Our makerspace runs weekend robotics courses, and needs a small indoor rover that people build, drive over WiFi and use to film at floor level. It is a wheeled robot that carries the visitor's own cased action camera and turns it from side to side. The camera films and streams by itself.

It must be cheap, because each visitor takes one home. We have desktop 3D printers and hand tools, but no money for moulds, and we print without support material. Bare circuit boards can be ordered from outside.

The camera case has two mounting fingers, 3 mm thick and 3.2 mm apart, with 5.3 mm bores for an M5 thumbscrew. Our lessons and spares use controllers of UNO format, 68.6 × 53.3 mm with its four standard holes. The rover must run from ordinary shop-bought cells and from our 12 V bench supplies, which have 5.5 × 2.1 mm barrel plugs. One obvious hand movement must cut the power, and cells must change without tools. It works in dry rooms up to 35 °C, on hard floors.

| Need | Target or limit |
|---|---|
| Quantity | 50 a year |
| Size plugged in, camera level, leads tucked in | 200 × 110 × 150 mm high |
| Mass with camera and cells | 600 g at most |
| Camera with thumbscrew | 145 g |
| Lens above the floor | 100 mm at least |
| Speed on the flat | 0.13 m/s at least |
| Slopes, in any direction | 10° |
| Floor joints and tape | 1 mm high |
| Powered pan, camera level | 160° at least |
| Upward tilt, set by hand, facing ahead | 30° at least |
| Supply | 12 V; 12 W with every motor stalled |
| Driving time on one set of cells | 1 hour |

**Design reasoning**

**What a 600 g rover asks of its wheels**

At the mass limit the robot weighs 5.9 N. A 10° slope takes 1.0 N, and rolling at 3 % takes 0.2 N more. On wheels of 31 mm radius that is 1.2 × 0.031 / 2 = 0.019 N·m each. A standard-size continuous-rotation servo stalls at 0.34 N·m. I rate it at a third of that, 0.11 N·m, so it has about six times what the slope needs. It also brings its own gears, driver and ball-raced output.

The servo turns at 280°/s, so 0.13 m/s needs a wheel of at least 53.2 mm. A 62 mm tyre gives π × 62 × 280 / 360 = 151 mm/s.

**Fitting camera, cells and board into the box**

The lens sits 54.4 mm above the pan disc's underside and the camera latch 77.6 mm above it. The lens and height limits therefore put that underside between 46 and 72 mm above the floor.

| Choice | Taken | Alternative | Why it loses |
|---|---|---|---|
| Running gear | two driven wheels and a ball | four driven wheels | about 112 g more makes 622 g; two more stalled servos add 7 W |
| Pan servo | in a low nose ahead of the deck | standing on the deck | disc at 79.5 mm, top at 157 mm |
| Cells | eight AAA | eight AA, about 23 g each | 92 g more makes 602 g, before the larger holder |
| Cell holder | on edge beside the board | flat beside the board | 50 + 53.3 mm of deck makes the robot 122 mm wide |

The low nose puts the disc at 55.7 mm and the lens at 110 mm. The price is that the camera stands almost over the ball, where the support triangle is narrowest. Cells and drive servos near the axle pull the mass back: 180 g at 67 mm and 330 g at about 6 mm put the centre 28 mm ahead of the axle. The ball, at 75 mm, then carries 37 % of the weight.

**Wheels and chassis**

The drive servos lie back to back under a 5 mm deck. Each is held to two legs by four M3 × 12 screws. Plain nuts slide into slots in the legs, and the servo's case closes the slots.

The tyre is a 50 × 4 O-ring on a 54 mm groove floor, so an 8 % stretch holds it. The servo's round horn lies flush in the hub. Four screws enter it from behind, with their heads in recesses 2 mm deep.

**A ball that must snap in without cracking its cup**

A 12 mm glass ball passes an 11.4 mm mouth. One rear tongue, about 18 mm long and 2.8 mm thick at its root, gives way by the 0.6 mm. The stress is 1.5 × 3000 × 2.8 × 0.6 / 18² = 23 MPa across its layers, which bear about 25 MPa. The sharp root can use up that margin: it must be rounded, then tested. The cup's lip clears the floor by 2.2 mm, enough for the joints in the brief but not for carpet edges.

**Pan and tilt**

A micro servo stands in the nose with its long side across. Its tabs rest on the box. A lid clamps them from above and reaches down by a strap to two screws in the box's floor.

The level camera's inertia is about 5.8 × 10⁻⁵ kg·m². Reaching 600°/s in 0.05 s takes 0.012 N·m, and a sideways 10° slope at most 0.007 N·m more. The servo is rated at 0.05 N·m and stalls at 0.16 N·m.

Its plastic-run output alone carries the camera's overturning moment, up to 1.32 N × 32 mm = 42 N·mm, and 3.3 N × 61 mm = 200 N·mm if someone lifts the robot level by its camera. That it bears them isn't shown. A separate pan bearing would spare it, but adds parts to a cheap kit; it must go in unless tests clear the output.

Tilt is held by friction between three prongs and the camera's fingers. Closing the 0.2 mm of play bends the outer prong to about 1.5 × 3000 × 3.2 × 0.2 / 10.7² = 25 MPa across its layers. That is about all they bear, without notch or creep, and even a finger-tight thumbscrew closes the play fully. The prongs must become longer before release.

**Pieces for 50 kits a year**

Fifty sets never repay a mould. Printing takes every plastic piece that we make, and each gets a flat face to start from. Overhangs of about 45° and short bridges need no support. PLA is stiff and prints easily, and 35 °C is well below its softening point. A parked car in summer is not.

| Piece | Material | Process and what it asks |
|---|---|---|
| Chassis | PLA | printed deck down, legs rising; sideways pilots drilled to size |
| Wheel, 2 | PLA | printed inner face down; groove flanks at 45° |
| Servo box | PLA | printed floor down, pocket open above |
| Servo lid | PLA | printed roof down in 0.2 mm layers, so that seat and foot end on whole ones |
| Ball support | PLA | printed plate down; cup and tongue all perimeters |
| Camera support | PLA | printed disc down, five perimeters for the prongs |
| Battery clamp | PLA | printed collar down, legs rising |
| Controller board | FR4 | four-layer board, ordered bare and soldered |

Bought parts are the three servos with horns, O-rings, ball, cell holder, cells, WiFi module, the board's components, connectors, stand-offs, screws and nuts.

**Power, radio and leads**

The barrel jack takes either the cell holder's plug or the bench supply. Pulling the plug is the off switch. A fuse and a 3 A step-down converter feed the 5 V rail. Three stalled servos draw about 2 A, or 10 W; with the radio's 1 W, the total stays within 12 W only if the converter is over 92 % efficient. The servos' rail needs a current limit, which isn't on the board yet.

Each servo plugs onto its own three pins of the board's header. The WiFi module plugs in under the board's rear overhang, with its aerial in the open. The camera has its own cell and radio, so no cable crosses the pan or tilt axis. The drive and supply leads rise in loops behind the board, and untucked they reach about 95 mm behind the axle.

**Building it and changing cells**

1. Set the four brass stand-offs hot into the deck and screw on the board.
2. Slide the nuts into the legs and screw on the drive servos.
3. Bolt servo box and ball support under the nose with two M3 × 30; snap in the ball.
4. Screw the lid to the pan servo, press both into the box and draw down the foot.
5. Screw on the battery clamp and push in the loaded holder.
6. Fit the wheels, then the camera support with its horn.
7. Plug in radio and servos, clamp the camera and plug in the power.

For new cells, a firm pull lifts the holder out. The radio pulls off downward.

**Check against the brief**

| Target | Result |
|---|---|
| 50 a year | met: about one set a week, printed without moulds |
| 200 × 110 × 150 mm | met: 178 × 100 × 134 mm, the length with the thumbscrew pointing ahead |
| 600 g | met by estimate, 510 g; weigh the first |
| 145 g camera | open: strength and life of the pan output to be tested |
| Lens at 100 mm | met: 110 mm |
| 0.13 m/s | met: 0.15 m/s |
| 10° slopes | torque met; grip, and tipping estimated at 12° with the camera folded outward, to be tested |
| 1 mm joints | cup clears by 1.2 mm; the ball needs about 1.5 N of push at the mass limit, to be tested |
| Pan 160° | met: 180° |
| Tilt 30° | angle met: 34° facing ahead; prongs to be lengthened |
| 12 V, 12 W | 12 V met; stalled power to be limited, then to be tested |
| 1 hour | to be tested; nominally 12 V × 1.1 Ah = 13 Wh |
| Camera, UNO and plug interfaces | met as drawn: 3.2 mm gaps for 3 mm fingers, M5; four UNO holes; 5.5 × 2.1 mm jack |
| Cells without tools, power cut by hand | met: holder and plug pull out by hand |
| Dry rooms, 35 °C | PLA softens near 60 °C; creep of prongs and press fits to be tested at 35 °C |
| Low cost | not costed; the kit's parts must be priced before release |

Tilted back more than 11°, the camera's door meets the cell holder before the pan reaches its end. The brief asks for the full pan with the camera level, but the servo can stall there: no sensor reads the tilt, so the control program needs a narrower pan range that the driver selects before raising the camera.

design.py (build123d, millimetres) builds the pieces and their assembly, and ends with product, the parts list, where each made piece names the folder of its shop programs. Its other words: bodies: what moves as one, the first standing still; joins: how the copies of a body hold; joints: a tree, each at 0 in the pose drawn; after: joints that move first; holds_by: the pair that keeps a setting, or hand, or load; loose: taken away before the rest moves; stops: copies that meet at the end of a range; rolls: how it runs on the floor; cables: drawn only; order: each copy with the way it comes from, and how far; show: about six seconds of the product at work; slack: loose by nature, but captive; along: threaded on before the wire is fixed; yearly: how many are made in a year; spec: the ratings, loads, sizes and flows of such a product; turn: leaves its place by turning; drives: what moves each axis; tools: tool points with their payload. Part 1 of 2:

FILE: design.py
"""GoProBot: a printed two-wheel WiFi rover that carries a cased action camera on a pan servo.
x points forward, y to the robot's left; the axle lies over the origin."""
import math

from build123d import *


# ---- Printing and fasteners
PLAY = 0.2  # a side, between a print and what slides into it
LEAD_IN = 0.4
M3, M3_CLEAR = 3, 3.4
NUT_H, NUT_SLOT_AF, NUT_SLOT_W, NUT_SLOT_WALL = 2.4, 5.7, 2.7, 2.3  # ISO 4032 M3, in a slot that the servo's case closes
CRUSH_RIB_D, CRUSH = 1.6, 0.15  # ribs that are pressed flat by so much, whatever the print's error
SMALL_SCREW, SMALL_PILOT, SMALL_CLEAR = 2, 1.6, 2.3  # self-tapping screws of the kind that comes with micro servos
SMALL_HEAD_D, SMALL_HEAD_H = 3.6, 1.2

# ---- Wheels
AXLE_Z = 31
TYRE_CORD = 4  # O-ring 50 x 4, drawn as it is stretched onto the rim
RIM_D, RIM_BORE, WHEEL_W = 57, 43, 7
WHEEL_Y = 42.8  # inner face
HUB_D = 26.4
SPOKES, SPOKE_W, SPOKE_FLANGE_W, SPOKE_FLANGE_T = 3, 3, 8, 3
SPOKE_ANGLE = 54
HORN_D, HORN_T, HORN_HUB_D, HORN_HUB_L = 21, 2.5, 8.6, 4.2
HORN_HOLES, HORN_HOLE_R, HORN_HOLE_D = 12, 8.5, 1.6
HORN_SCREWS, HORN_SCREW, HORN_SCREW_L = 4, 2.2, 5  # blunt, so that their full thread runs through the whole horn
HORN_HEAD_D, HORN_HEAD_H, HORN_SINK = 4, 1.6, WHEEL_W - HORN_SCREW_L  # the heads lie below the wheel's inner face

# ---- Drive servo: standard size, lying on its side
SERVO_L, SERVO_W, SERVO_H = 41, 20, 36.2
SERVO_Y = 4  # its base, from the centre plane
SERVO_MID = 10.3  # the middle of its case, ahead of the axle
SERVO_TAB_L, SERVO_TAB_W, SERVO_TAB_T, SERVO_TAB_Z = 55.5, 18, 2.5, 27.5
SERVO_HOLES, SERVO_HOLE_D = (49, 10), 4.4  # with M3 screws, these holes take the standard servos' 48 to 50
SERVO_BOSS_D, SERVO_BOSS_H = 12, 2
SERVO_OUTLET_Z, SERVO_OUTLET_L = 4, 3
SPLINE_D, SPLINE_TEETH, SPLINE_L = 5.9, 25, 3.7
SPLINE_TOP = 42.8

# ---- Chassis
DECK_T, DECK_W, DECK_REAR = 5, 81, -29
DECK_UNDER = AXLE_Z + SERVO_W / 2 + PLAY
DECK_Z = DECK_UNDER + DECK_T
LEG_T, LEG_H, LEG_W, LEG_SPAN = 4, 25.5, 15.2, 57
FRONT = SERVO_MID + LEG_SPAN / 2 + LEG_T
LEG_INNER = DECK_W / 2 - LEG_W
TAB_SEAT_Y = SERVO_Y + SERVO_TAB_Z
NUT_SEAT_Y = TAB_SEAT_Y - NUT_SLOT_WALL
NOTCH_X = 32.2
NOSE_W, POST_GAP, POST_WEB = 28, 7.6, 4.3
NOSE_BOLTS = [(37.2, -9), (37.2, 9)]

# ---- Nose: servo box, lid and ball support
PAN_X = 67
NOSE_Z, NOSE_FLOOR, PLATE_T = 22.4, 2, 2
NOSE_ROUND_X = 72
BOX_L, BOX_H, BOX_RIGHT, BOX_LEFT = 16.4, 16.6, -20, 10.3
RIB_T, RIB_LOW, LEFT_RIB_Y = 1.6, 8.4, 6.4
BOX_EDGE, SLOT_W, HEAD_NOTCH_Z = 0.6, 4, 14.4
GRIP_RIBS = [(4, 3, 0), (12, 4, 0.05)]  # height, length, grip: the lower ribs centre the servo, the upper ones grip it where the walls can give
GRIP_RIB_SPAN, BASE_GAP = 18, 0.3  # the ribs bear on its long sides, near the corners; it stands on its tabs, clear of the floor
COWL = [(NOSE_FLOOR, 18.8, 13.9), (7, 16.6, 12.9), (12, 13, 11.4), (BOX_H, 9, 9.8)]  # height, reach ahead of the pan axis, left edge
LID_L, LID_H, LID_ROOF = 15.4, 9, 1.5
STRAP_W, FOOT_X, FOOT_H, FOOT_SCREW_X, FOOT_SCREW_SPAN = 13, -11.5, 6, -8.8, 7.5  # the lid reaches down through the box's rear wall, and is screwed to its floor
LEDGE_X, LEDGE_Y = (49, 65), -20
BALL_D, BALL_X = 12, 75
CUP_D, CUP_Z, CUP_LIP_Z, STEM_D = 17, 6.5, 2.2, 13.6
SEAT_D, MOUTH_D, MOUTH_LAND = 12.5, 11.4, 0.3  # the mouth is measured from the tongue's lip to the far side
SLIT_ANGLES, SLIT_W, SLIT_TOP = (-90, 0, 90), 1, 10.1
TONGUE_W, TONGUE_ANGLE, TONGUE_ROOT, TONGUE_NECK = 6.6, 76, 2.8, 2.2  # short petals would crack, so one long, tapered tongue at the rear springs over the ball

# ---- Pan servo: SG90, its long side across the robot
MICRO_L, MICRO_W, MICRO_H, MICRO_TOP = 22.5, 11.8, 22.7, 26.7
MICRO_MID = MICRO_W / 2 - MICRO_L / 2
MICRO_TAB_L, MICRO_TAB_T, MICRO_TAB_Z, MICRO_HOLES = 31.9, 2.5, 15.9, 27.3
MICRO_IDLER_D, MICRO_IDLER_Y = 5, -6.3
MICRO_SPLINE_D, MICRO_SPLINE_TEETH, MICRO_SPLINE_L = 4.6, 20, 3.2
MICRO_OUTLET_Z = 5.1
MICRO_Z = NOSE_Z + NOSE_FLOOR
LID_Z = MICRO_Z + MICRO_TAB_Z + MICRO_TAB_T
LID_SCREW_YS = (MICRO_MID - MICRO_HOLES / 2, MICRO_MID + MICRO_HOLES / 2)
FOOT_SCREW_YS = (MICRO_MID - FOOT_SCREW_SPAN / 2, MICRO_MID + FOOT_SCREW_SPAN / 2)
ARM_L, ARM_T, ARM_HUB_D, ARM_HUB_H, ARM_WEB, ARM_SCREW_R = 36, 1.5, 7, 4, 1.4, 12.5
CROSS_ARM_L, CROSS_ARM_W = 19, 4  # the horn's short arms bear the disc sideways

# ---- Camera support: the GoPro three-prong mount
PAN = 42
TILT_BACK, TILT_FORWARD = -34.5, 87  # facing ahead; tilted back more than 11 degrees, the door meets the cell holder as it pans
DISC_Z = MICRO_Z + MICRO_TOP + MICRO_SPLINE_L + ARM_WEB
DISC_D, DISC_T, DISC_EDGE, DISC_SINK = 36, 2.5, 1.7, 0.9
DISC_WEB = 1.5  # the servo's own screw clamps disc and horn together onto the spline
FINGER_T, FINGER_GAP = 3, 3.2  # GoPro mount
PRONG_D, PRONG_OUTER, PRONG_PLAY, PRONG_EDGE, PRONG_ROUND = 15, 3.2, 0.2, 0.7, 1
PRONG_MID, PRONG_GAP = FINGER_GAP - PRONG_PLAY, FINGER_T + PRONG_PLAY
PRONG_ROOT, PRONG_ROOT_R = 3.3, 1
PRONG_SPLIT = 4.2  # the way for the servo's screw parts the middle prong squarely, so that it leaves no feather edges
PRONGS_W = PRONG_MID + 2 * (PRONG_GAP + PRONG_OUTER)
BOLT_H, M5, M5_CLEAR = 14, 5, 5.3
NUT_BOSS_D, NUT_BOSS_L, M5_NUT_AF, M5_NUT_H = 12.5, 5, 8, 4  # DIN 1587 M5
NUT_RIB_L = 2  # the nut's ribs end short of the boss's thin mouth
DOMED_NUT_Y = PRONGS_W / 2 + NUT_BOSS_L - M5_NUT_H - PLAY
KNOB_L, KNOB_HEAD_L, KNOB_LOBE, KNOB_WAIST, KNOB_ANGLE, SHANK_L = 37.5, 12, 9.7, 7.4, 25, 21.5
KNOB_SOCKET_AF = 9.5

# ---- Camera and housing: HERO3, from the tilt bolt
CAM_W, CAM_H, CAM_X, CAM_Z, CAM_R = 59, 41, (-11, 9.6), 32.3, 3
CASE_W, CASE_H, CASE_R, CASE_EDGE, CASE_WALL, CASE_X = 66.6, 45.6, 6, 2.5, 2, (-8, 11.8)
FLANGE_W, FLANGE_H, FLANGE_R, FLANGE_L = 69.6, 48.6, 7.5, 2.6
DOOR_X = -15
PORT_W, PORT_H, PORT_R, PORT_X = 35.5, 32.5, 5.5, (13.6, 21.5)
LENS_Y, LENS_Z, LENS_D = 15.2, 40.4, 22
WINDOW_W, WINDOW_H = 28, 23
DISPLAY_Y, DISPLAY_Z, DISPLAY_W, DISPLAY_H = -18, 39.4, 14, 16.5
BUTTON_D, BUTTON_T, BUTTON_STEM, COLLAR_D, COLLAR_H = 10.5, 2.4, 3, 13, 3
CLIP_D, CLIP_T = 4.6, 0.6  # keeps a button in, from inside
SHUTTER_AT, MODE_AT, WIFI_AT = (-0.5, -19.3), (-17.6, 22.6), (-0.5, 22)
HINGE_X, HINGE_Z, HINGE_D, HINGE_L, KNUCKLE_L = -10, 6.9, 4.2, 58, 14
LATCH_Y, LATCH_NOTCH_X, LATCH_NOTCH_Y, LATCH_EDGE = (-32, 29.5), -9.5, -11, 0.6
PIVOT_X, PIVOT_D, PIVOT_Y = 2, 3.4, (-8, 26)  # the bar on the housing that the latch clips onto

# ---- Cells, holder and clamp
CELL_D, CELL_L, CELL_GRAMS = 10.3, 44.3, 11.5  # alkaline AAA, IEC LR03
HOLDER_L, HOLDER_W, HOLDER_H, HOLDER_R, HOLDER_END = 53, 24, 50, 6.5, 1.5
CELL_PITCH_Y, CELL_PITCH_Z, LIP_Y, THUMB_CUT = 12.2, 11.8, 8.5, 18
CONTACT_T, EYELET_D, EYELET_T = 0.7, 4, 0.3
SPRING_L = HOLDER_L - 2 * HOLDER_END - CELL_L - CONTACT_T
CLAMP_WALL, CLAMP_H, CLAMP_TOP, CLAMP_LEG_W, CLAMP_LEG_X = 2, 10, 29.4, 11, 20.5
HEEL_X, HEEL_T, LEG_RIB = 24.3, 4.5, 0.5  # each leg is thickened on its inner side, between the holder's end walls
CLAMP_GRIP = 0.2  # a rib in the middle of each end wall springs it out by so much; four more centre the holder
HOLDER_X, HOLDER_Y = 4, DECK_W / 2 - CLAMP_WALL - PLAY - HOLDER_W / 2
CLAMP_SCREW, CLAMP_SCREW_L, CLAMP_PILOT, CLAMP_CLEAR = 2.5, 12, 2, 2.8  # an M3 would split the edge of the deck
CLAMP_HEAD_D, CLAMP_SINK = 5, 1  # the heads are sunk, away from the wheel
CLAMP_PILOT_L = CLAMP_SCREW_L + CLAMP_SINK - HEEL_T + 1.5
CLAMP_SCREW_XS = (HOLDER_X - CLAMP_LEG_X, HOLDER_X + CLAMP_LEG_X)

# ---- Controller: UNO outline and hole pattern, from its rear right corner
BOARD_L, BOARD_W, BOARD_T, BOARD_STEP = 68.6, 53.3, 1.6, 2.6
BOARD_X, BOARD_Y = -38.7, -39.7
BOARD_OUTLINE = [(0, 0), (BOARD_L - BOARD_STEP, 0), (BOARD_L - BOARD_STEP, 2.5), (BOARD_L, 5.1), (BOARD_L, 37.8), (BOARD_L - BOARD_STEP, 40.4), (BOARD_L - BOARD_STEP, 51.8), (64.5, BOARD_W), (0, BOARD_W)]
BOARD_HOLES, BOARD_HOLE_D = [(14, 2.5), (15.2, 50.8), (66, 7.6), (66, 35.6)], 3.2
SPACER_D, SPACER_H, SPACER_SHANK_D, SPACER_SHANK_L, SPACER_HOLE_D = 5.5, 2.5, 4.2, 4.2, 4  # tapped stand-offs, their knurled shanks heat-set into the deck
SPACER_BOSS_D = 2 * SPACER_SHANK_D  # deck round each stand-off; at the rear right one it swells past the edge, behind the wheel
BOARD_Z = DECK_Z + SPACER_H
PITCH, PIN, PIN_HOLE, PIN_UP, PIN_DOWN, STRIP_H = 2.54, 0.64, 1, 8.5, 3, 2.5
DIGITAL_PINS, DIGITAL_X, DIGITAL_YS = 14, 12 * PITCH, [n * PITCH for n in (16.5, 17.5, 18.5)]  # D13 first; rows: signal, 5 V, ground
ANALOG_PINS, ANALOG_X, ANALOG_YS = 6, 18 * PITCH, [n * PITCH for n in (4.5, 3.5, 2.5)]
RIGHT_PIN, LEFT_PIN, PAN_PIN = 12, 11, 3  # the digital pins whose headers the servos are plugged onto
PLUG_H, PIN_GRIP = 14, 0.6
JACK_X, JACK_Y, JACK_L, JACK_W, JACK_H, JACK_AXIS = -2, 9.2, 14.2, 9, 11, 6.5  # 5.5 x 2.1
JACK_LEGS = [(JACK_X + x, JACK_Y + y, length, width) for x, y, length, width in ((13.7, 0, 1, 3), (7.7, 0, 1, 3), (10.7, -4.7, 3, 1))]
RADIO_AT, RADIO_SOCKET_H = (6.5, 30), 7.5
RADIO_L, RADIO_W, RADIO_T, SLEEVE = 24.8, 14.4, 1, 1.2
BARREL_D, BARREL_L, BARREL_PIN, BARREL_TIP, GRIP_D, GRIP_L = 5.5, 10, 2.1, 1.5, 10.6, 25
POWER_PLUG_AT, POWER_PLUG_RISE = (-21, -40.6, 60), 15
WIRE = 1.2


def hexagon(across_flats, rotation=0):
    return RegularPolygon(across_flats / 2, 6, major_radius=False, rotation=rotation)


def span(x0, x1, y0, y1, mode=Mode.ADD):
    """A rectangle from corner to corner."""
    with Locations(((x0 + x1) / 2, (y0 + y1) / 2)):
        Rectangle(abs(x1 - x0), abs(y1 - y0), mode=mode)


def serration(d, teeth):
    """The outline of a servo spline."""
    Polygon(*[Vector(d / 2 - 0.25 * (k % 2), 0).rotate(Axis.Z, 180 * k / teeth) for k in range(2 * teeth)], align=None)


def across(y):
    """The plane at y on which a sketch's x and y are the piece's x and z; it extrudes toward -y."""
    return Plane.XZ.offset(-y)


def crush_rib(length):
    """A round rib along z, mostly sunk in its wall, with a tapered nose."""
    Cylinder(CRUSH_RIB_D / 2, length - 1, align=(Align.CENTER, Align.CENTER, Align.MIN))
    with Locations((0, 0, length - 1)):
        Cone(CRUSH_RIB_D / 2, CRUSH_RIB_D / 4 - 0.1, 1, align=(Align.CENTER, Align.CENTER, Align.MIN))


def servo_holes():
    return [(SERVO_MID + i * SERVO_HOLES[0] / 2, j * SERVO_HOLES[1] / 2) for i in (-1, 1) for j in (-1, 1)]


def deck_holes():
    return [(BOARD_X + x, BOARD_Y + y) for x, y in BOARD_HOLES]


def header_pins():
    return [(x + k * PITCH, y) for n, x, ys in ((DIGITAL_PINS, DIGITAL_X, DIGITAL_YS), (ANALOG_PINS, ANALOG_X, ANALOG_YS)) for y in ys for k in range(n)]


# ---------------------------------------------------------------- printed pieces
def make_chassis():
    """Deck with four servo legs and two nose posts. Origin: on top of the deck, over the middle of the axle."""
    axle = AXLE_Z - DECK_Z
    with BuildPart() as chassis:
        with BuildSketch():
            span(DECK_REAR, FRONT, -DECK_W / 2, DECK_W / 2)
            with Locations(*deck_holes()):
                Circle(SPACER_BOSS_D / 2)
            for side in (-1, 1):
                span(NOTCH_X, FRONT, side * NOSE_W / 2, side * LEG_INNER, Mode.SUBTRACT)
            span(NOTCH_X + POST_WEB, FRONT, -POST_GAP / 2, POST_GAP / 2, Mode.SUBTRACT)
            for x in CLAMP_SCREW_XS:  # seats for the clamp's legs
                span(x - CLAMP_LEG_W / 2 - PLAY, x + CLAMP_LEG_W / 2 + PLAY, DECK_W / 2 - CLAMP_WALL, DECK_W / 2, Mode.SUBTRACT)
            for end in (-1, 1):
                span(HOLDER_X + end * (CLAMP_LEG_X - CLAMP_LEG_W / 2 - PLAY), HOLDER_X + end * (HEEL_X + PLAY), DECK_W / 2 - HEEL_T, DECK_W / 2, Mode.SUBTRACT)
        extrude(amount=-DECK_T)
        with BuildSketch(Plane.XY.offset(-DECK_T)):  # legs, each with a seat for a servo tab
            for side in (-1, 1):
                for end in (-1, 1):
                    inner = SERVO_MID + end * LEG_SPAN / 2
                    span(inner, inner + end * LEG_T, side * LEG_INNER, side * (DECK_W / 2 - CLAMP_WALL * (side > 0 > end)))
                    span(SERVO_MID + end * (SERVO_L / 2 + 2 * PLAY), inner, side * LEG_INNER, side * TAB_SEAT_Y)
        extrude(amount=DECK_T - LEG_H)
        with BuildSketch(Plane.XY.offset(-DECK_T)):  # posts and the web between them
            span(NOTCH_X, FRONT, -NOSE_W / 2, NOSE_W / 2)
            span(NOTCH_X + POST_WEB, FRONT, -POST_GAP / 2, POST_GAP / 2, Mode.SUBTRACT)
        extrude(amount=MICRO_Z - DECK_UNDER)
        with Locations(*NOSE_BOLTS):
            Hole(M3_CLEAR / 2)
        with Locations(*deck_holes()):  # for the board's stand-offs
            CounterSinkHole(SPACER_HOLE_D / 2, SPACER_HOLE_D / 2 + PLAY, DECK_T, 90)
        for side in (-1, 1):
            with BuildSketch(across(side * LEG_INNER)):
                with Locations(*[(x, axle + z) for x, z in servo_holes()]):
                    Circle(M3_CLEAR / 2)
            extrude(amount=-side * (TAB_SEAT_Y - LEG_INNER), mode=Mode.SUBTRACT)
            with BuildSketch(across(side * NUT_SEAT_Y)):  # the servos' nuts slide in from the servo's bay
                for x, z in servo_holes():
                    with Locations((x, axle + z)):
                        hexagon(NUT_SLOT_AF)
                    span(x, SERVO_MID, axle + z - NUT_SLOT_AF / 2, axle + z + NUT_SLOT_AF / 2)
            extrude(amount=side * NUT_SLOT_W, mode=Mode.SUBTRACT)
        with BuildSketch(across(DECK_W / 2 - HEEL_T)):  # pilots for the clamp's thread-forming screws
            with Locations(*[(x, -DECK_T / 2) for x in CLAMP_SCREW_XS]):
                Circle(CLAMP_PILOT / 2)
        extrude(amount=CLAMP_PILOT_L, mode=Mode.SUBTRACT)
    return chassis.part


def make_wheel():
    """Grooved rim, three T-section spokes and a hub that takes the horn flush. Origin: middle of the inner face."""
    rim, floor, mid = RIM_D / 2, AXLE_Z - TYRE_CORD, WHEEL_W / 2
    flat = TYRE_CORD / 2 * math.tan(math.radians(22.5))  # 45 degree flanks, tangent to the cord
    mouth = flat + rim - floor
    with BuildPart() as wheel:
        with BuildSketch(Plane.XZ):
            Polygon((RIM_BORE / 2, 0), (rim - LEAD_IN, 0), (rim, LEAD_IN), (rim, mid - mouth), (floor, mid - flat), (floor, mid + flat), (rim, mid + mouth),
                    (rim, WHEEL_W - LEAD_IN), (rim - LEAD_IN, WHEEL_W), (RIM_BORE / 2, WHEEL_W), align=None)
        revolve(axis=Axis.Z)
        Cylinder(HUB_D / 2, WHEEL_W, align=(Align.CENTER, Align.CENTER, Align.MIN))
        for width, height in ((SPOKE_W, WHEEL_W), (SPOKE_FLANGE_W, SPOKE_FLANGE_T)):
            with BuildSketch():
                with PolarLocations((HUB_D + RIM_BORE) / 4, SPOKES):
                    Rectangle((RIM_BORE - HUB_D) / 2 + 2, width)
            extrude(amount=height)
        with Locations((0, 0, WHEEL_W)):
            CounterBoreHole(HORN_HUB_D / 2 + PLAY, HORN_D / 2 + PLAY, HORN_T)
        with Locations(Rot(X=180)):
            with PolarLocations(HORN_HOLE_R, HORN_SCREWS):  # screws into the back of the horn
                CounterBoreHole(HORN_SCREW / 2 + PLAY, HORN_HEAD_D / 2 + PLAY, HORN_SINK)
        chamfer([e for e in wheel.edges().filter_by(GeomType.CIRCLE).group_by(Axis.Z)[-1] if abs(e.radius - HORN_D / 2 - PLAY) < 0.01], LEAD_IN)
    return wheel.part


def nose_outline(x):
    """The tongue that the servo box and the ball support share, seen from an origin at x."""
    span(NOTCH_X - x, NOSE_ROUND_X - x, -NOSE_W / 2, NOSE_W / 2)
    with Locations((NOSE_ROUND_X - x, 0)):
        Circle(NOSE_W / 2)


def micro_pocket():
    with Locations((0, MICRO_MID)):
        Rectangle(MICRO_W + 2 * PLAY, MICRO_L + 2 * PLAY)


def make_servo_box():
    """Ribbed arm, pocket for the pan servo and rounded cowl. Origin: on the pan axis, at the underside."""
    half, side, start = BOX_L / 2, NOSE_W / 2, NOSE_ROUND_X - PAN_X
    wall, seat = MICRO_W / 2 + PLAY, NOSE_FLOOR + MICRO_TAB_Z
    with BuildPart() as box:
        with BuildSketch():
            nose_outline(PAN_X)
        extrude(amount=NOSE_FLOOR)
        with BuildSketch() as outline:
            span(-half, half, BOX_RIGHT, BOX_LEFT)
            fillet(outline.vertices().group_by(Axis.Y)[0], BOX_EDGE)
        extrude(amount=BOX_H)
        for x, top in ((MICRO_W / 2, seat), (-wall, seat + MICRO_TAB_T - 2 * PLAY)):  # seats under the tabs, and the rear wall up to the lid
            with BuildSketch():
                add(outline.sketch)
                span(x, half, BOX_RIGHT, BOX_LEFT, Mode.SUBTRACT)
            extrude(amount=top)
        for z, nose, left in COWL:  # from the round tongue up to the box's front wall
            with BuildSketch(Plane.XY.offset(z)):
                with BuildLine():
                    Line((start, left), (start, -side))
                    ThreePointArc((start, -side), ((start + half) / 2, 0.15 - side), (half, 0.55 - side))
                    ThreePointArc((half, 0.55 - side), (nose, (left - side) / 2), (half, left - 0.55))
                    ThreePointArc((half, left - 0.55), ((start + half) / 2, left - 0.15), (start, left))
                make_face()
        loft()
        for y in (RIB_T - side, LEFT_RIB_Y + RIB_T):
            with BuildSketch(across(y)):
                Polygon((FRONT + PLAY - PAN_X, NOSE_FLOOR), (-half, NOSE_FLOOR), (-half, BOX_H), (FRONT + PLAY - PAN_X, RIB_LOW), align=None)
            extrude(amount=RIB_T)
        with BuildSketch(Plane.XY.offset(NOSE_FLOOR)):
            micro_pocket()
            span(-SLOT_W / 2, SLOT_W / 2, 0, BOX_LEFT)  # way out for the lead
            span(-half, 0, MICRO_MID - STRAP_W / 2 - PLAY, MICRO_MID + STRAP_W / 2 + PLAY)
        extrude(amount=2 * BOX_H, mode=Mode.SUBTRACT)
        with BuildSketch(Plane.XY.offset(NOSE_FLOOR)):
            micro_pocket()
        extrude(amount=-BASE_GAP, mode=Mode.SUBTRACT)
        for z in (BOX_H, seat):  # lead-in at the front wall and at the seats
            with BuildSketch(Plane.XY.offset(z - LEAD_IN)):
                micro_pocket()
                span(-half, 0 if z < seat else LEAD_IN - wall, BOX_RIGHT, BOX_LEFT, Mode.SUBTRACT)
            extrude(amount=LEAD_IN, taper=-45, mode=Mode.SUBTRACT)
        for z, length, grip in GRIP_RIBS:
            with Locations((0, MICRO_MID, z)):
                with GridLocations(MICRO_W - 2 * grip + CRUSH_RIB_D, GRIP_RIB_SPAN, 2, 2):
                    crush_rib(length)
        with BuildSketch(Plane.XY.offset(HEAD_NOTCH_Z)):  # room for the head of the lid's screw
            span(-SLOT_W / 2, SLOT_W / 2, BOX_RIGHT, MICRO_MID)
        extrude(amount=BOX_H, mode=Mode.SUBTRACT)
        with Locations(*[(x - PAN_X, y, NOSE_FLOOR) for x, y in NOSE_BOLTS]):
            Hole(M3_CLEAR / 2)
        with Locations(*[(FOOT_SCREW_X, y, NOSE_FLOOR) for y in FOOT_SCREW_YS]):
            Hole(SMALL_CLEAR / 2, NOSE_FLOOR)
    return box.part


def make_servo_lid():
    """Cap over the pan servo's gears, with a strap that draws the servo's tabs down onto the box. Origin: on the pan axis, at the face that sits on the tabs."""
    wall, floor = -MICRO_W / 2 - PLAY, MICRO_Z - LID_Z
    with BuildPart() as lid:
        with BuildSketch():
            with Locations((0, MICRO_MID)):
                RectangleRounded(LID_L, MICRO_TAB_L + PLAY, BOX_EDGE)
        extrude(amount=LID_H)
        chamfer(lid.faces().sort_by(Axis.Z)[-1].edges(), LEAD_IN)
        with BuildSketch():
            micro_pocket()
        extrude(amount=LID_H - LID_ROOF, mode=Mode.SUBTRACT)
        with BuildSketch():  # opening for the gear bosses
            Circle(MICRO_W / 2 + PLAY - 0.05)
            with Locations((0, MICRO_IDLER_Y / 2)):
                SlotCenterToCenter(-MICRO_IDLER_Y, MICRO_IDLER_D + 2 * PLAY, rotation=90)
        extrude(amount=LID_H, mode=Mode.SUBTRACT)
        with BuildSketch():  # pilots for the servo's two screws, from below
            with Locations(*[(0, y) for y in LID_SCREW_YS]):
                Circle(SMALL_PILOT / 2)
        extrude(amount=LID_H - LID_ROOF - 1, mode=Mode.SUBTRACT)
        with BuildSketch(across(MICRO_MID)):
            Polygon((wall, 0), (-LID_L / 2, 0), (-LID_L / 2, floor + FOOT_H - FOOT_X - LID_L / 2), (FOOT_X, floor + FOOT_H), (FOOT_X, floor), (wall, floor), align=None)
        extrude(amount=STRAP_W / 2, both=True)
        with Locations(*[(FOOT_SCREW_X, y, floor) for y in FOOT_SCREW_YS]):
            Cylinder(SMALL_PILOT / 2, FOOT_H, align=(Align.CENTER, Align.CENTER, Align.MIN), mode=Mode.SUBTRACT)
    return lid.part


def make_ball_support():
    """Plate under the nose, with a slit cup for the ball. Origin: on the floor under the ball."""
    seat, seat_z = SEAT_D / 2, BALL_D - SEAT_D / 2 + 0.05
    lip_x, root_x, neck_x, root_z = seat - MOUTH_D, TONGUE_ROOT - STEM_D / 2, TONGUE_NECK - STEM_D / 2, NOSE_Z - PLATE_T
    with BuildPart() as support:
        with BuildSketch(Plane.XY.offset(NOSE_Z)):
            nose_outline(BALL_X)
            span(LEDGE_X[0] - BALL_X, LEDGE_X[1] - BALL_X, LEDGE_Y, 0)
            with Locations(*[(x - BALL_X, y) for x, y in NOSE_BOLTS]):
                Circle(M3_CLEAR / 2, mode=Mode.SUBTRACT)
            with Locations(*[(PAN_X + FOOT_SCREW_X - BALL_X, y) for y in FOOT_SCREW_YS]):  # way to the screws in the lid's foot
                Circle(SMALL_HEAD_D / 2 + 0.7, mode=Mode.SUBTRACT)
        extrude(amount=-PLATE_T)
        with BuildSketch(Plane.XZ):
            with BuildLine():
                neck = (STEM_D / 2, CUP_Z + math.sqrt(CUP_D ** 2 - STEM_D ** 2) / 2)
                lip = (math.sqrt((CUP_D / 2) ** 2 - (CUP_Z - CUP_LIP_Z) ** 2), CUP_LIP_Z)
                crown = (0, seat_z + seat)
                Polyline(crown, (0, NOSE_Z - PLATE_T), (STEM_D / 2, NOSE_Z - PLATE_T), neck)
                ThreePointArc(neck, (CUP_D / 2, CUP_Z), lip)
                Polyline(lip, (seat, CUP_LIP_Z), (seat, seat_z))
                RadiusArc((seat, seat_z), crown, -seat)
            make_face()
        revolve(axis=Axis.Z)
        with BuildSketch():
            for angle in SLIT_ANGLES:
                Rectangle(CUP_D, SLIT_W, rotation=angle, align=(Align.MIN, Align.CENTER))
        extrude(amount=SLIT_TOP, mode=Mode.SUBTRACT)
        with BuildSketch(Plane.XZ):  # the tongue's lip
            Polygon((-seat - PLAY, CUP_LIP_Z), (lip_x, CUP_LIP_Z), (lip_x, CUP_LIP_Z + MOUTH_LAND), (-seat - PLAY, seat_z - 1), align=None)
        extrude(amount=TONGUE_W / 2, both=True)
        with BuildSketch(Plane.XZ):  # the tongue is cut free in front and at both sides
            Polygon((neck_x, seat_z), (root_x + SLIT_W, seat_z), (root_x + SLIT_W, root_z), (root_x, root_z), (neck_x, neck[1]), align=None)
        extrude(amount=TONGUE_W / 2, both=True, mode=Mode.SUBTRACT)
        with BuildSketch():
            with PolarLocations(SLIT_W / 2 - root_x, 2, 180 - TONGUE_ANGLE / 2, 2 * TONGUE_ANGLE):
                Rectangle(CUP_D, SLIT_W, align=(Align.MIN, Align.CENTER))
        extrude(amount=root_z, mode=Mode.SUBTRACT)
    return support.part


def make_camera_support():
    """Disc with the three prongs of the GoPro mount and a boss for the domed nut. Origin: middle of the underside."""
    with BuildPart() as support:
        Cylinder(DISC_D / 2, DISC_T, align=(Align.CENTER, Align.CENTER, Align.MIN))
        fillet(support.edges().filter_by(GeomType.CIRCLE).sort_by(Axis.Z)[-1], DISC_EDGE)
        chamfer(support.edges().filter_by(GeomType.CIRCLE).sort_by(Axis.Z)[0], LEAD_IN)
        with BuildSketch(Plane.XZ):
            span(-PRONG_D / 2, PRONG_D / 2, DISC_T, BOLT_H)
            with Locations((0, BOLT_H)):
                Circle(PRONG_D / 2)
        extrude(amount=PRONGS_W / 2, both=True)
        with BuildSketch(Plane.YZ.offset(-PRONG_D)):
            with Locations(*[(s * (PRONG_MID + PRONG_GAP) / 2, PRONG_ROOT) for s in (-1, 1)]):
                RectangleRounded(PRONG_GAP, DISC_D, PRONG_ROOT_R, align=(Align.CENTER, Align.MIN))
        extrude(amount=2 * PRONG_D, mode=Mode.SUBTRACT)
        crowns = support.edges().filter_by(GeomType.CIRCLE).filter_by(lambda e: abs(e.radius - PRONG_D / 2) < 0.01).group_by(Axis.Y)
        chamfer([e for crown in crowns[1:-1] for e in crown], PRONG_EDGE)  # lead-in for the camera's fingers
        crowns = support.edges().filter_by(GeomType.CIRCLE).filter_by(lambda e: abs(e.radius - PRONG_D / 2) < 0.01).group_by(Axis.Y)
        fillet(crowns[0], PRONG_ROUND)
        with BuildSketch(across(PRONGS_W / 2)):  # the boss rises at 45 degrees from below
            with Locations((0, BOLT_H - 1.9)):
                Ellipse(PRONG_D / 2 - PLAY, PRONG_D / 2 + 1.7)
        with BuildSketch(across(PRONGS_W / 2 + NUT_BOSS_L)):
            with Locations((0, BOLT_H)):
                Ellipse(NUT_BOSS_D / 2, NUT_BOSS_D / 2 + PLAY)
        loft()
        with BuildSketch(Plane.XZ):
            with Locations((0, BOLT_H)):
                Circle(M5_CLEAR / 2)
        extrude(amount=DISC_D / 2, both=True, mode=Mode.SUBTRACT)
        nut_seat = Plane((0, DOMED_NUT_Y, BOLT_H), x_dir=(1, 0, 0), z_dir=(0, 1, 0))
        with BuildSketch(nut_seat):
            hexagon(M5_NUT_AF + 2 * PLAY, 30)
        extrude(amount=NUT_BOSS_L, mode=Mode.SUBTRACT)
        with Locations(nut_seat):  # two ribs keep the nut in while the thumbscrew is out
            with GridLocations(M5_NUT_AF - 2 * CRUSH + CRUSH_RIB_D, 0, 2, 1):
                crush_rib(NUT_RIB_L)
        with Locations(*[(s * ARM_SCREW_R, 0, DISC_T) for s in (-1, 1)]):
            CounterBoreHole(SMALL_CLEAR / 2, SMALL_HEAD_D / 2 + PLAY, DISC_SINK)
        with BuildSketch(Plane.XY.offset(PRONG_ROOT)):  # the servo's screw goes down through the middle prong
            Rectangle(PRONG_SPLIT, PRONG_MID + PRONG_GAP)
        extrude(amount=DISC_D, mode=Mode.SUBTRACT)
        with Locations((0, 0, PRONG_ROOT)):
            CounterBoreHole(SMALL_CLEAR / 2, SMALL_HEAD_D / 2 + PLAY, PRONG_ROOT - DISC_WEB)
    return support.part


def make_battery_clamp():
    """Collar round the cell holder, on two legs. Origin: on the deck, under the middle of the holder."""
    length, width = HOLDER_L + 2 * PLAY, HOLDER_W + 2 * PLAY
    with BuildPart() as clamp:
        with BuildSketch(Plane.XY.offset(CLAMP_TOP)):
            Rectangle(length + 2 * CLAMP_WALL, width + 2 * CLAMP_WALL)
            Rectangle(length, width, mode=Mode.SUBTRACT)
        extrude(amount=-CLAMP_H)
        chamfer(clamp.faces().sort_by(Axis.Z)[-1].inner_wires()[0].edges(), LEAD_IN)
        with BuildSketch(across(width / 2)):
            for x in (-CLAMP_LEG_X, CLAMP_LEG_X):
                span(x - CLAMP_LEG_W / 2, x + CLAMP_LEG_W / 2, -DECK_T, CLAMP_TOP - CLAMP_H)
        extrude(amount=-CLAMP_WALL)
        inner, heel = width / 2, width / 2 + CLAMP_WALL - HEEL_T
        for end in (-1, 1):
            with BuildSketch(Plane.YZ.offset(end * HEEL_X)):
                Polygon((inner, -DECK_T), (inner, CLAMP_TOP - 2), (inner - LEG_RIB, CLAMP_TOP - 5), (inner - LEG_RIB, 4.5), (heel, 1.5), (heel, -DECK_T), align=None)
            extrude(amount=end * (CLAMP_LEG_X - CLAMP_LEG_W / 2 - HEEL_X))
        with Locations((0, 0, CLAMP_TOP - CLAMP_H)):
            with GridLocations(HOLDER_L - 2 * CLAMP_GRIP + CRUSH_RIB_D, 0, 2, 1):
                crush_rib(CLAMP_H - LEAD_IN)
            with GridLocations(HOLDER_L - HOLDER_END, HOLDER_W + CRUSH_RIB_D, 2, 2):
                crush_rib(CLAMP_H - LEAD_IN)
        with BuildSketch(across(heel)):
            with GridLocations(2 * CLAMP_LEG_X, 0, 2, 1):
                with Locations((0, -DECK_T / 2)):
                    Circle(CLAMP_CLEAR / 2)
        extrude(amount=-HEEL_T, mode=Mode.SUBTRACT)
        with BuildSketch(across(inner + CLAMP_WALL)):
            with GridLocations(2 * CLAMP_LEG_X, 0, 2, 1):
                with Locations((0, -DECK_T)):
                    SlotCenterToCenter(DECK_T, CLAMP_HEAD_D + 2 * PLAY, rotation=90)
        extrude(amount=CLAMP_SINK, mode=Mode.SUBTRACT)
    return clamp.part


# ---------------------------------------------------------------- controller
def make_controller_board():
    with BuildPart() as board:
        with BuildSketch():
            Polygon(*BOARD_OUTLINE, align=None)
            with Locations(*BOARD_HOLES):
                Circle(BOARD_HOLE_D / 2, mode=Mode.SUBTRACT)
            with Locations(*header_pins()):
                Circle(PIN_HOLE / 2, mode=Mode.SUBTRACT)
            for x, y, length, width in JACK_LEGS:
                with Locations((x, y)):
                    SlotOverall(max(length, width), min(length, width), rotation=90 * (width > length), mode=Mode.SUBTRACT)
        extrude(amount=BOARD_T)
    return board.part


def make_pin_strip(pins):
    """The insulator of a 2.54 header, from its first pin."""
    with BuildPart() as strip:
        with BuildSketch():
            span(-PITCH / 2, (pins - 0.5) * PITCH, -PITCH / 2 + 0.02, PITCH / 2 - 0.02)
            with Locations(*[((k + 0.5) * PITCH, s * PITCH / 2) for k in range(-1, pins) for s in (-1, 1)]):
                RegularPolygon(0.4, 4, mode=Mode.SUBTRACT)
            with Locations(*[(k * PITCH, 0) for k in range(pins)]):
                Rectangle(PIN_GRIP, PIN_GRIP, mode=Mode.SUBTRACT)
        extrude(amount=STRIP_H)
    return strip.part


def make_header_pin():
    with BuildPart() as pin:
        with BuildSketch(Plane.XY.offset(-PIN_DOWN)):
            Rectangle(PIN, PIN)
        extrude(amount=PIN_DOWN + PIN_UP)
        chamfer(pin.edges().group_by(Axis.Z)[-1], 0.2)
    return pin.part


def make_servo_plug():
    """Three-way 2.54 servo plug; the chamfers on one side are its key."""
    with BuildPart() as plug:
        Box(PITCH - 0.04, 3 * PITCH, PLUG_H, align=(Align.CENTER, Align.CENTER, Align.MIN))
        chamfer(plug.edges().filter_by(Axis.Z).group_by(Axis.X)[0], 0.5)
        with BuildSketch():
            with GridLocations(0, PITCH, 1, 3):
                Rectangle(PIN_GRIP, PIN_GRIP)
        extrude(amount=PIN_UP - STRIP_H + 1, mode=Mode.SUBTRACT)
        with Locations((PITCH / 2, 0, PLUG_H / 2 + 2)):  # windows of the contacts' latches
            with GridLocations(0, PITCH, 1, 3):
                Box(0.8, 1.4, 3, mode=Mode.SUBTRACT)
    return plug.part


def make_power_jack():
    """5.5 x 2.1 board socket. Origin: on the board, under the middle of its mouth."""
    with BuildPart() as jack:
        with BuildSketch(Plane.YZ):
            span(-JACK_W / 2, JACK_W / 2, 0, JACK_H)
        extrude(amount=3.5)
        with BuildSketch(Plane.YZ):
            span(-JACK_W / 2, JACK_W / 2, 0, JACK_AXIS)
            with Locations((0, JACK_AXIS)):
                Circle(JACK_W / 2 - 0.4)
        extrude(amount=JACK_L)
        with BuildSketch(Plane.YZ):
            with Locations((0, JACK_AXIS)):
                Circle(BARREL_D / 2 + 0.4)
                Circle(BARREL_PIN / 2 - 0.05, mode=Mode.SUBTRACT)
        extrude(amount=BARREL_L + 1, mode=Mode.SUBTRACT)
        with BuildSketch(Plane.YZ):
            with Locations((0, JACK_AXIS)):
                Circle(BARREL_PIN)
        extrude(amount=1.5, mode=Mode.SUBTRACT)
        with BuildSketch(Plane.XY.offset(2)):
            for x, y, length, width in JACK_LEGS:
                with Locations((x - JACK_X, y - JACK_Y)):
                    Rectangle(0.8 * length - 0.2, 0.8 * width - 0.2)
        extrude(amount=-2 - PIN_DOWN)
    return jack.part


def make_power_plug():
    """The moulded grip of the barrel plug, along -x from its shoulder."""
    r = GRIP_D / 2
    with BuildPart() as plug:
        with BuildSketch():
            with BuildLine():
                Polyline((-GRIP_L, 1.8), (-GRIP_L, 0), (0, 0), (0, r - 1.4))
                Spline((0, r - 1.4), (-5, r), (-14, r - 1.3), (-GRIP_L, 1.8))
            make_face()
            for x in (-15.5, -18, -20.5, -23):  # grooves of the strain relief
                span(x - 0.4, x + 0.4, 1.2 + (GRIP_L + x) * 0.16, r, Mode.SUBTRACT)
        revolve(axis=Axis.X)
    return plug.part


def make_plug_barrel():
    """The sleeve, and the centre contact where it shows inside the tip."""
    with BuildPart() as barrel:
        for d, length in ((BARREL_D, BARREL_L - BARREL_TIP), (BARREL_PIN + 0.8, BARREL_L)):
            with BuildSketch(Plane.YZ):
                Circle(d / 2)
                Circle(BARREL_PIN / 2, mode=Mode.SUBTRACT)
            extrude(amount=length)
    return barrel.part


def make_plug_tip():
    """The insulator between the plug's two contacts."""
    with BuildPart() as tip:
        with BuildSketch(Plane.YZ.offset(BARREL_L)):
            Circle(BARREL_D / 2)
            Circle(BARREL_PIN / 2 + 0.4, mode=Mode.SUBTRACT)
        extrude(amount=-BARREL_TIP)
        chamfer(tip.faces().sort_by(Axis.X)[-1].outer_wire().edges(), LEAD_IN)
    return tip.part


def make_radio_socket():
    with BuildPart() as socket:
        Box(2 * PITCH, 4 * PITCH, RADIO_SOCKET_H, align=(Align.CENTER, Align.CENTER, Align.MAX))
        with GridLocations(PITCH, PITCH, 2, 4):
            Box(SLEEVE, SLEEVE, RADIO_SOCKET_H, align=(Align.CENTER, Align.CENTER, Align.MAX), mode=Mode.SUBTRACT)
    return socket.part


def make_socket_contact():
    with BuildPart() as contact:
        Box(SLEEVE, SLEEVE, RADIO_SOCKET_H, align=(Align.CENTER, Align.CENTER, Align.MAX))
        with BuildSketch(Plane.XY.offset(-RADIO_SOCKET_H)):
            Rectangle(PIN_GRIP, PIN_GRIP)
        extrude(amount=RADIO_SOCKET_H - 1, mode=Mode.SUBTRACT)
    return contact.part


def make_radio():
    """ESP-01, chips down. Origin: the middle of its header, on the face that meets the socket."""
    with BuildPart() as radio:
        Box(2 * PITCH, 4 * PITCH, STRIP_H, align=(Align.CENTER, Align.CENTER, Align.MAX))
        with BuildSketch():
            with GridLocations(PITCH, PITCH, 2, 4):
                Rectangle(PIN, PIN)
        extrude(amount=PIN_UP - STRIP_H)
        with BuildSketch(Plane.XY.offset(-STRIP_H)):
            span(-PITCH - 0.3, RADIO_L - PITCH - 0.3, -RADIO_W / 2, RADIO_W / 2)
        extrude(amount=-RADIO_T)
        for x, y, length, width, height in ((8, -3.5, 5, 5, 0.9), (8, 3.5, 5, 4, 1.6), (13, -3.5, 2.5, 3.2, 0.8)):  # radio, flash, crystal
            with Locations((x, y, -STRIP_H - RADIO_T)):
                Box(length, width, height, align=(Align.CENTER, Align.CENTER, Align.MAX))
    return radio.part


# ---------------------------------------------------------------- servos
def make_drive_servo():
    """Case of the drive servo. Origin: on the shaft's axis, at the base; the shaft points along z."""
    rear, front = SERVO_MID - SERVO_L / 2, SERVO_MID + SERVO_L / 2
    with BuildPart() as case:
        with BuildSketch():
            with Locations((SERVO_MID, 0)):
                RectangleRounded(SERVO_L, SERVO_W, 1)
        extrude(amount=SERVO_H)
        with BuildSketch(Plane.XZ):  # the gear cover slopes at the motor's end
            Polygon((front - 4, SERVO_H), (front, SERVO_H - 2), (front, SERVO_H), align=None)
        extrude(amount=SERVO_W, both=True, mode=Mode.SUBTRACT)
        for z in (7, SERVO_TAB_Z - 2):  # seams of the three-part case
            with BuildSketch(Plane.XY.offset(z)):
                with Locations((SERVO_MID, 0)):
                    Rectangle(SERVO_L + 1, SERVO_W + 1)
                    RectangleRounded(SERVO_L - 0.5, SERVO_W - 0.5, 0.75, mode=Mode.SUBTRACT)
            extrude(amount=0.3, mode=Mode.SUBTRACT)
        with BuildSketch(Plane.XY.offset(SERVO_TAB_Z)):
            with Locations((SERVO_MID, 0)):
                RectangleRounded(SERVO_TAB_L, SERVO_TAB_W, 1.5)
            with Locations(*servo_holes()):
                Circle(SERVO_HOLE_D / 2, mode=Mode.SUBTRACT)
        extrude(amount=SERVO_TAB_T)
        with BuildSketch(Plane.XZ):  # a rib on each tab
            top = SERVO_TAB_Z + SERVO_TAB_T
            Polygon((rear - 6, top), (front + 6, top), (front, top + 2), (rear, top + 2), align=None)
        extrude(amount=0.75, both=True)
        with Locations((0, 0, SERVO_H)):
            Cylinder(SERVO_BOSS_D / 2, SERVO_BOSS_H, align=(Align.CENTER, Align.CENTER, Align.MIN))
        with Locations((rear, 0, SERVO_OUTLET_Z)):
            Box(SERVO_OUTLET_L, 6.5, 4, align=(Align.MAX, Align.CENTER, Align.CENTER))
        with Locations((SERVO_MID, 0, 0)):  # the four case screws lie sunk in the base
            with GridLocations(SERVO_L - 5.5, SERVO_W - 5.5, 2, 2):
                Cylinder(1.8, 2, mode=Mode.SUBTRACT)
        with BuildSketch(Plane.XY.offset(SERVO_TAB_Z - 2)):
            Circle(SPLINE_D / 2 + 0.03)
        extrude(amount=SERVO_H, mode=Mode.SUBTRACT)
    return case.part


def make_splined_shaft(start, top, d, teeth, length, bore):
    """A servo's output, in its case's coordinates."""
    with BuildPart() as shaft:
        with BuildSketch(Plane.XY.offset(start)):
            Circle(d / 2)
        extrude(amount=top - length - start)
        with BuildSketch(Plane.XY.offset(top)):
            serration(d, teeth)
        extrude(amount=-length)
        with Locations((0, 0, top)):
            Hole(bore / 2, 8)
    return shaft.part


def make_round_horn():
    """Origin: middle of the back of its disc."""
    seat = SERVO_Y + SPLINE_TOP - (WHEEL_Y + WHEEL_W - HORN_T)
    with BuildPart() as horn:
        with BuildSketch():
            Circle(HORN_D / 2)
            with PolarLocations(HORN_HOLE_R, HORN_HOLES):
                Circle(HORN_HOLE_D / 2, mode=Mode.SUBTRACT)
        extrude(amount=HORN_T)
        Cylinder(HORN_HUB_D / 2, HORN_HUB_L, align=(Align.CENTER, Align.CENTER, Align.MAX))
        with BuildSketch(Plane.XY.offset(seat)):
            serration(SPLINE_D, SPLINE_TEETH)
        extrude(amount=-HORN_HUB_L, mode=Mode.SUBTRACT)
        with Locations((0, 0, HORN_T)):
            CounterBoreHole(M3_CLEAR / 2, 3.2, HORN_T - 1)
    return horn.part


def make_pan_servo():
    """Case of the SG90. Origin: on the shaft's axis, at the base."""
    with BuildPart() as case:
        with BuildSketch():
            with Locations((0, MICRO_MID)):
                RectangleRounded(MICRO_W, MICRO_L, 0.5)
        extrude(amount=MICRO_H)
        with BuildSketch(Plane.XY.offset(MICRO_H)):
            Circle(MICRO_W / 2 - 0.05)
            with Locations((0, MICRO_IDLER_Y / 2)):
                SlotCenterToCenter(-MICRO_IDLER_Y, MICRO_IDLER_D, rotation=90)
        extrude(amount=MICRO_TOP - MICRO_H)
        with BuildSketch(Plane.XY.offset(MICRO_TAB_Z)):
            with Locations((0, MICRO_MID)):
                Rectangle(MICRO_W, MICRO_TAB_L)
            for y, out in zip(LID_SCREW_YS, (-3, 3)):
                span(-0.65, 0.65, y, y + out, Mode.SUBTRACT)
                with Locations((0, y)):
                    Circle(SMALL_SCREW / 2 + 0.05, mode=Mode.SUBTRACT)
        extrude(amount=MICRO_TAB_T)
        with BuildSketch(Plane.XY.offset(MICRO_TAB_Z + 2)):
            Circle(MICRO_SPLINE_D / 2 + 0.03)
        extrude(amount=MICRO_TOP, mode=Mode.SUBTRACT)
    return case.part


def make_pan_horn():
    """Cross horn. Origin: middle of its top face."""
    tip = ARM_L / 2 - 2
    with BuildPart() as horn:
        with BuildSketch():
            Polygon((-tip, -2), (0, -ARM_HUB_D / 2 + 0.2), (tip, -2), (tip, 2), (0, ARM_HUB_D / 2 - 0.2), (-tip, 2), align=None)
            with GridLocations(2 * tip, 0, 2, 1):
                Circle(2)
            SlotOverall(CROSS_ARM_L, CROSS_ARM_W, rotation=90)
            with GridLocations(2 * ARM_SCREW_R, 0, 2, 1):
                Circle(SMALL_PILOT / 2, mode=Mode.SUBTRACT)
            with Locations(*[(s * r, 0) for s in (-1, 1) for r in (5.5, 7.7, 9.9, 15.5)], *[(0, s * r) for s in (-1, 1) for r in (5.5, 7.7)]):
                Circle(0.5, mode=Mode.SUBTRACT)
        extrude(amount=-ARM_T)
        Cylinder(ARM_HUB_D / 2, ARM_HUB_H, align=(Align.CENTER, Align.CENTER, Align.MAX))
        with BuildSketch(Plane.XY.offset(-ARM_WEB)):
            serration(MICRO_SPLINE_D, MICRO_SPLINE_TEETH)
        extrude(amount=-ARM_HUB_H, mode=Mode.SUBTRACT)
        Hole(SMALL_CLEAR / 2)
    return horn.part


# ---------------------------------------------------------------- cell holder
def cell_places():
    """(y, z, the way its plus end points): neighbours lie head to tail."""
    return [(side * CELL_PITCH_Y / 2, HOLDER_H / 2 + (1.5 - row) * CELL_PITCH_Z, side * (-1) ** row) for side in (-1, 1) for row in range(4)]

def make_cell_holder():
    """Back-to-back holder for eight AAA cells, on edge. Origin: middle of its underside."""
    inside = HOLDER_L - 2 * HOLDER_END
    with BuildPart() as holder:
        with BuildSketch(Plane.YZ):
            with Locations((0, HOLDER_H / 2)):
                RectangleRounded(HOLDER_W, HOLDER_H, HOLDER_R)
            with Locations((0, 0), (0, HOLDER_H)):
                RegularPolygon(0.8, 4, mode=Mode.SUBTRACT)
        extrude(amount=HOLDER_L / 2, both=True)
        with BuildSketch(Plane.YZ):
            with Locations(*[(y, z) for y, z, _ in cell_places()]):
                Circle(CELL_D / 2 + PLAY)
            for side in (-1, 1):
                span(side * LIP_Y, side * HOLDER_W, CELL_PITCH_Z / 2, HOLDER_H - CELL_PITCH_Z / 2)
                span(side * (LIP_Y + 0.6), side * HOLDER_W, 0, HOLDER_H)
        extrude(amount=inside / 2, both=True, mode=Mode.SUBTRACT)
        with BuildSketch():  # thumb cuts, and slits that let the lips spring
            with GridLocations(0, HOLDER_W + CELL_PITCH_Y - 1, 1, 2):
                RectangleRounded(THUMB_CUT, HOLDER_W, 1.5)
            with GridLocations(inside - 1.5, HOLDER_W + CELL_PITCH_Y - 1, 2, 2):
                Rectangle(1.5, HOLDER_W)
        extrude(amount=HOLDER_H, mode=Mode.SUBTRACT)
        with BuildSketch(Plane.YZ):
            with Locations(*[(y, z) for y, z, _ in cell_places()]):
                Circle(1)
        extrude(amount=HOLDER_L, both=True, mode=Mode.SUBTRACT)
        for end in (-1, 1):
            with BuildSketch(Plane.YZ.offset(end * HOLDER_L / 2)):
                with Locations(*[(y, z) for y, z, _ in cell_places()]):
                    Circle(EYELET_D / 2)
            extrude(amount=-end * EYELET_T, mode=Mode.SUBTRACT)
    return holder.part


def rivet(head_d):
    """An eyelet through the holder's end wall, which lies below z = 0."""
    with Locations((0, 0, -HOLDER_END)):
        Cylinder(EYELET_D / 2, EYELET_T, align=(Align.CENTER, Align.CENTER, Align.MIN))
    Cylinder(1, HOLDER_END, align=(Align.CENTER, Align.CENTER, Align.MAX))
    Cylinder(head_d / 2, CONTACT_T, align=(Align.CENTER, Align.CENTER, Align.MIN))


def make_plus_contact():
    with BuildPart() as contact:
        rivet(5)
    return contact.part


def make_spring_contact():
    """Conical spring on its eyelet, squeezed from 9 free to its fitted length."""
    wire, foot, tip = 0.6, 3.6, 2
    rise = SPRING_L - wire
    with BuildPart() as contact:
        rivet(2 * foot + 1)
        with BuildLine() as coil:
            Helix(rise / 3.5, rise, foot, center=(0, 0, wire / 2), cone_angle=-math.degrees(math.atan((foot - tip) / rise)))
        with BuildSketch(Plane(coil.line @ 0, z_dir=coil.line % 0)):
            Circle(wire / 2 - 0.05)
        sweep(path=coil.line, is_frenet=True)
        with Locations((0, 0, SPRING_L)):
            Cylinder(tip + wire, wire, align=(Align.CENTER, Align.CENTER, Align.MAX))
    return contact.part


# ---------------------------------------------------------------- camera
def case_outline(width, height, radius, mode=Mode.ADD):
    with Locations((0, CAM_Z)):
        RectangleRounded(width, height, radius, mode=mode)


def port_outline(inset, mode=Mode.ADD):
    with Locations((LENS_Y, LENS_Z)):
        RectangleRounded(PORT_W - 2 * inset, PORT_H - 2 * inset, max(PORT_R - inset, 1), mode=mode)


def latch_pivot(mode=Mode.ADD):
    with Locations((PIVOT_X, sum(PIVOT_Y) / 2, CAM_Z + CASE_H / 2 + 1.2)):
        Cylinder(PIVOT_D / 2, PIVOT_Y[1] - PIVOT_Y[0], rotation=(90, 0, 0), mode=mode)


def port_rim(mode=Mode.ADD):
    """The lipped rim of the lens port, which carries the bezel"""
    with Locations(Plane((PORT_X[0], LENS_Y, LENS_Z), z_dir=(1, 0, 0))):
        Cone(LENS_D / 2 + 2, LENS_D / 2 + 3.2, 2, align=(Align.CENTER, Align.CENTER, Align.MIN), mode=mode)


def button_seats():
    """Shutter, mode and WiFi button: a plane on the housing's skin, facing out."""
    return [Plane((*SHUTTER_AT, CAM_Z + CASE_H / 2), z_dir=(0, 0, 1)), Plane((CASE_X[1], *MODE_AT), z_dir=(1, 0, 0)), Plane((WIFI_AT[0], -CASE_W / 2, WIFI_AT[1]), z_dir=(0, -1, 0))]


def make_camera_housing():
    """Clear shell with lens port, button collars, hinge lugs and the two fingers of the GoPro mount. Origin: on the tilt bolt."""
    rear, front = CASE_X
    with BuildPart() as housing:
        with BuildSketch(Plane.YZ.offset(rear)):
            case_outline(CASE_W, CASE_H, CASE_R)
        extrude(amount=front - rear)
        fillet(housing.faces().sort_by(Axis.X)[-1].edges(), CASE_EDGE)
        with BuildSketch(Plane.YZ.offset(rear)):
            case_outline(FLANGE_W, FLANGE_H, FLANGE_R)
        extrude(amount=FLANGE_L)
        with BuildSketch(Plane.YZ.offset(front - 4)):
            port_outline(0.2)
        extrude(amount=PORT_X[0] - front + 4)
        port_rim()
        latch_pivot()
        with BuildSketch(Plane.XZ):
            Circle(PRONG_D / 2 - PLAY)
            span(-PRONG_D / 2 + PLAY, PRONG_D / 2 - PLAY, 0, CAM_Z - CASE_H / 2 + 1)
            Circle(M5_CLEAR / 2, mode=Mode.SUBTRACT)
        extrude(amount=FINGER_GAP / 2 + FINGER_T, both=True)
        with BuildSketch(Plane.XZ):
            span(-PRONG_D, PRONG_D, -PRONG_D, CAM_Z - FLANGE_H / 2)
            span(rear + FLANGE_L, PRONG_D, 0, CAM_Z - CASE_H / 2)
        extrude(amount=FINGER_GAP / 2, both=True, mode=Mode.SUBTRACT)
        for y in (HINGE_L / 2, KNUCKLE_L - HINGE_L / 2):
            with BuildSketch(across(y)):
                with Locations((HINGE_X, HINGE_Z)):
                    Circle(HINGE_D / 2)
                span(HINGE_X, rear + FLANGE_L, HINGE_Z - 1, HINGE_Z + 1.8)
                with Locations((HINGE_X, HINGE_Z)):
                    Circle(1, mode=Mode.SUBTRACT)
            extrude(amount=KNUCKLE_L)
        for seat in button_seats():
            with BuildSketch(seat.offset(-1)):
                Circle(COLLAR_D / 2)
            extrude(amount=COLLAR_H + 1)
            with BuildSketch(seat.offset(COLLAR_H)):
                Circle(BUTTON_STEM / 2)
            extrude(amount=-COLLAR_H - 5, mode=Mode.SUBTRACT)
            with BuildSketch(seat.offset(CLIP_T - CASE_WALL)):
                Circle(CLIP_D / 2 + PLAY)
            extrude(amount=-3, mode=Mode.SUBTRACT)
        with BuildSketch(Plane.YZ.offset(rear)):
            case_outline(CASE_W - 2 * CASE_WALL - 2, CAM_H + 2 * PLAY, CAM_R)
        extrude(amount=CAM_X[1] - rear, mode=Mode.SUBTRACT)
        with BuildSketch(Plane.YZ.offset(CAM_X[1])):
            with Locations((LENS_Y, LENS_Z)):
                Circle(LENS_D / 2 + 1)
        extrude(amount=PORT_X[0], mode=Mode.SUBTRACT)
    return housing.part


def make_housing_door():
    rear = CASE_X[0]
    with BuildPart() as door:
        with BuildSketch(Plane.YZ.offset(DOOR_X)):
            case_outline(FLANGE_W, FLANGE_H, FLANGE_R)
        extrude(amount=rear - DOOR_X)
        fillet(door.faces().sort_by(Axis.X)[0].edges(), CASE_EDGE)
        with BuildSketch(Plane.YZ.offset(rear)):
            case_outline(CASE_W - CASE_WALL, CASE_H - 1, CASE_R - 1)
        extrude(amount=DOOR_X + CASE_WALL - rear, mode=Mode.SUBTRACT)
        with BuildSketch(Plane.YZ.offset(DOOR_X + CASE_WALL)):  # two bars press the camera forward
            with Locations((0, CAM_Z - 17.5), (0, CAM_Z + 16.5)):
                RectangleRounded(49, 4, 1)
        extrude(amount=CAM_X[0] - DOOR_X - CASE_WALL)
        with BuildSketch(Plane.XZ):
            with Locations((HINGE_X, HINGE_Z)):
                Circle(HINGE_D / 2)
                Circle(1, mode=Mode.SUBTRACT)
        extrude(amount=HINGE_L / 2 - KNUCKLE_L - PLAY, both=True)
        for y in (HINGE_L / 2 + PLAY, KNUCKLE_L + PLAY - HINGE_L / 2):  # room for the housing's lugs
            with BuildSketch(across(y)):
                span(HINGE_X - HINGE_D / 2 - PLAY, rear, 0, HINGE_Z + HINGE_D / 2 + PLAY)
            extrude(amount=KNUCKLE_L + 2 * PLAY, mode=Mode.SUBTRACT)
    return door.part


def make_door_gasket():
    with BuildPart() as gasket:
        with BuildSketch(Plane.YZ.offset(CASE_X[0])):
            case_outline(CASE_W - CASE_WALL, CASE_H - 1, CASE_R - 1)
            case_outline(CAM_W + 2, CAM_H + 2 * PLAY, CAM_R + 0.5, Mode.SUBTRACT)
        extrude(amount=DOOR_X + CASE_WALL - CASE_X[0])
    return gasket.part


def make_hinge_pin():
    with BuildPart() as pin:
        Cylinder(1, HINGE_L, rotation=(90, 0, 0))
        with GridLocations(0, HINGE_L + 0.5, 1, 2):
            Cylinder(1.6, 0.5, rotation=(90, 0, 0))
    return pin.part


def make_housing_latch():
    """Arched lever over the top; its hook draws the door shut."""
    top, flange = CAM_Z + CASE_H / 2, CAM_Z + FLANGE_H / 2
    with BuildPart() as latch:
        with BuildSketch(across(LATCH_Y[1])):
            with BuildLine():
                back = Spline((DOOR_X - 0.8, flange - 1.4), (DOOR_X - 1.6, flange + 2), (DOOR_X + 1, flange + 4.8), (-7, flange + 6.5), (0, flange + 7), (7, flange + 6), (12.2, flange + 3.8))
                Polyline(back @ 1, (12.2, flange + 1), (6, flange + 1), (6, top), (-3, top), (-3, flange), (DOOR_X + CASE_EDGE, flange))
                hook = JernArc((DOOR_X + CASE_EDGE, flange), (-1, 0), CASE_EDGE, 65)
                Line(hook @ 1, back @ 0)
            make_face()
        extrude(amount=LATCH_Y[1] - LATCH_Y[0])
        with BuildSketch(Plane.XY.offset(top - 1)) as notch:  # round the shutter button
            span(LATCH_NOTCH_X, 30, -50, LATCH_NOTCH_Y)
            fillet(notch.vertices().group_by(Axis.Y)[-1].sort_by(Axis.X)[0], 8)
        extrude(amount=12, mode=Mode.SUBTRACT)
        fillet([e for e in latch.faces().sort_by(SortBy.AREA)[-1].edges() if e.center().Z > flange], LATCH_EDGE)
        latch_pivot(Mode.SUBTRACT)
    return latch.part


def make_lens_bezel():
    with BuildPart() as bezel:
        with BuildSketch(Plane.YZ.offset(PORT_X[0])):
            port_outline(0)
        extrude(amount=PORT_X[1] - PORT_X[0])
        fillet(bezel.faces().sort_by(Axis.X)[-1].edges(), 0.8)
        with BuildSketch(Plane.YZ.offset(PORT_X[1])):
            port_outline(1.8)
        extrude(amount=-0.5, mode=Mode.SUBTRACT)
        add(make_lens_window(), mode=Mode.SUBTRACT)
        port_rim(Mode.SUBTRACT)
        with BuildSketch(Plane.YZ.offset(PORT_X[1])):
            with Locations((LENS_Y, LENS_Z)):
                RectangleRounded(WINDOW_W, WINDOW_H, 2)
        extrude(amount=-4, mode=Mode.SUBTRACT)
        with BuildSketch(Plane.YZ.offset(PORT_X[0])):
            with Locations((LENS_Y, LENS_Z)):
                Circle(LENS_D / 2 + PLAY)
        extrude(amount=PORT_X[1], mode=Mode.SUBTRACT)
    return bezel.part


def make_lens_window():
    with BuildPart() as window:
        with BuildSketch(Plane.YZ.offset(PORT_X[1] - 1.5)):
            port_outline(1)
        extrude(amount=1)
    return window.part
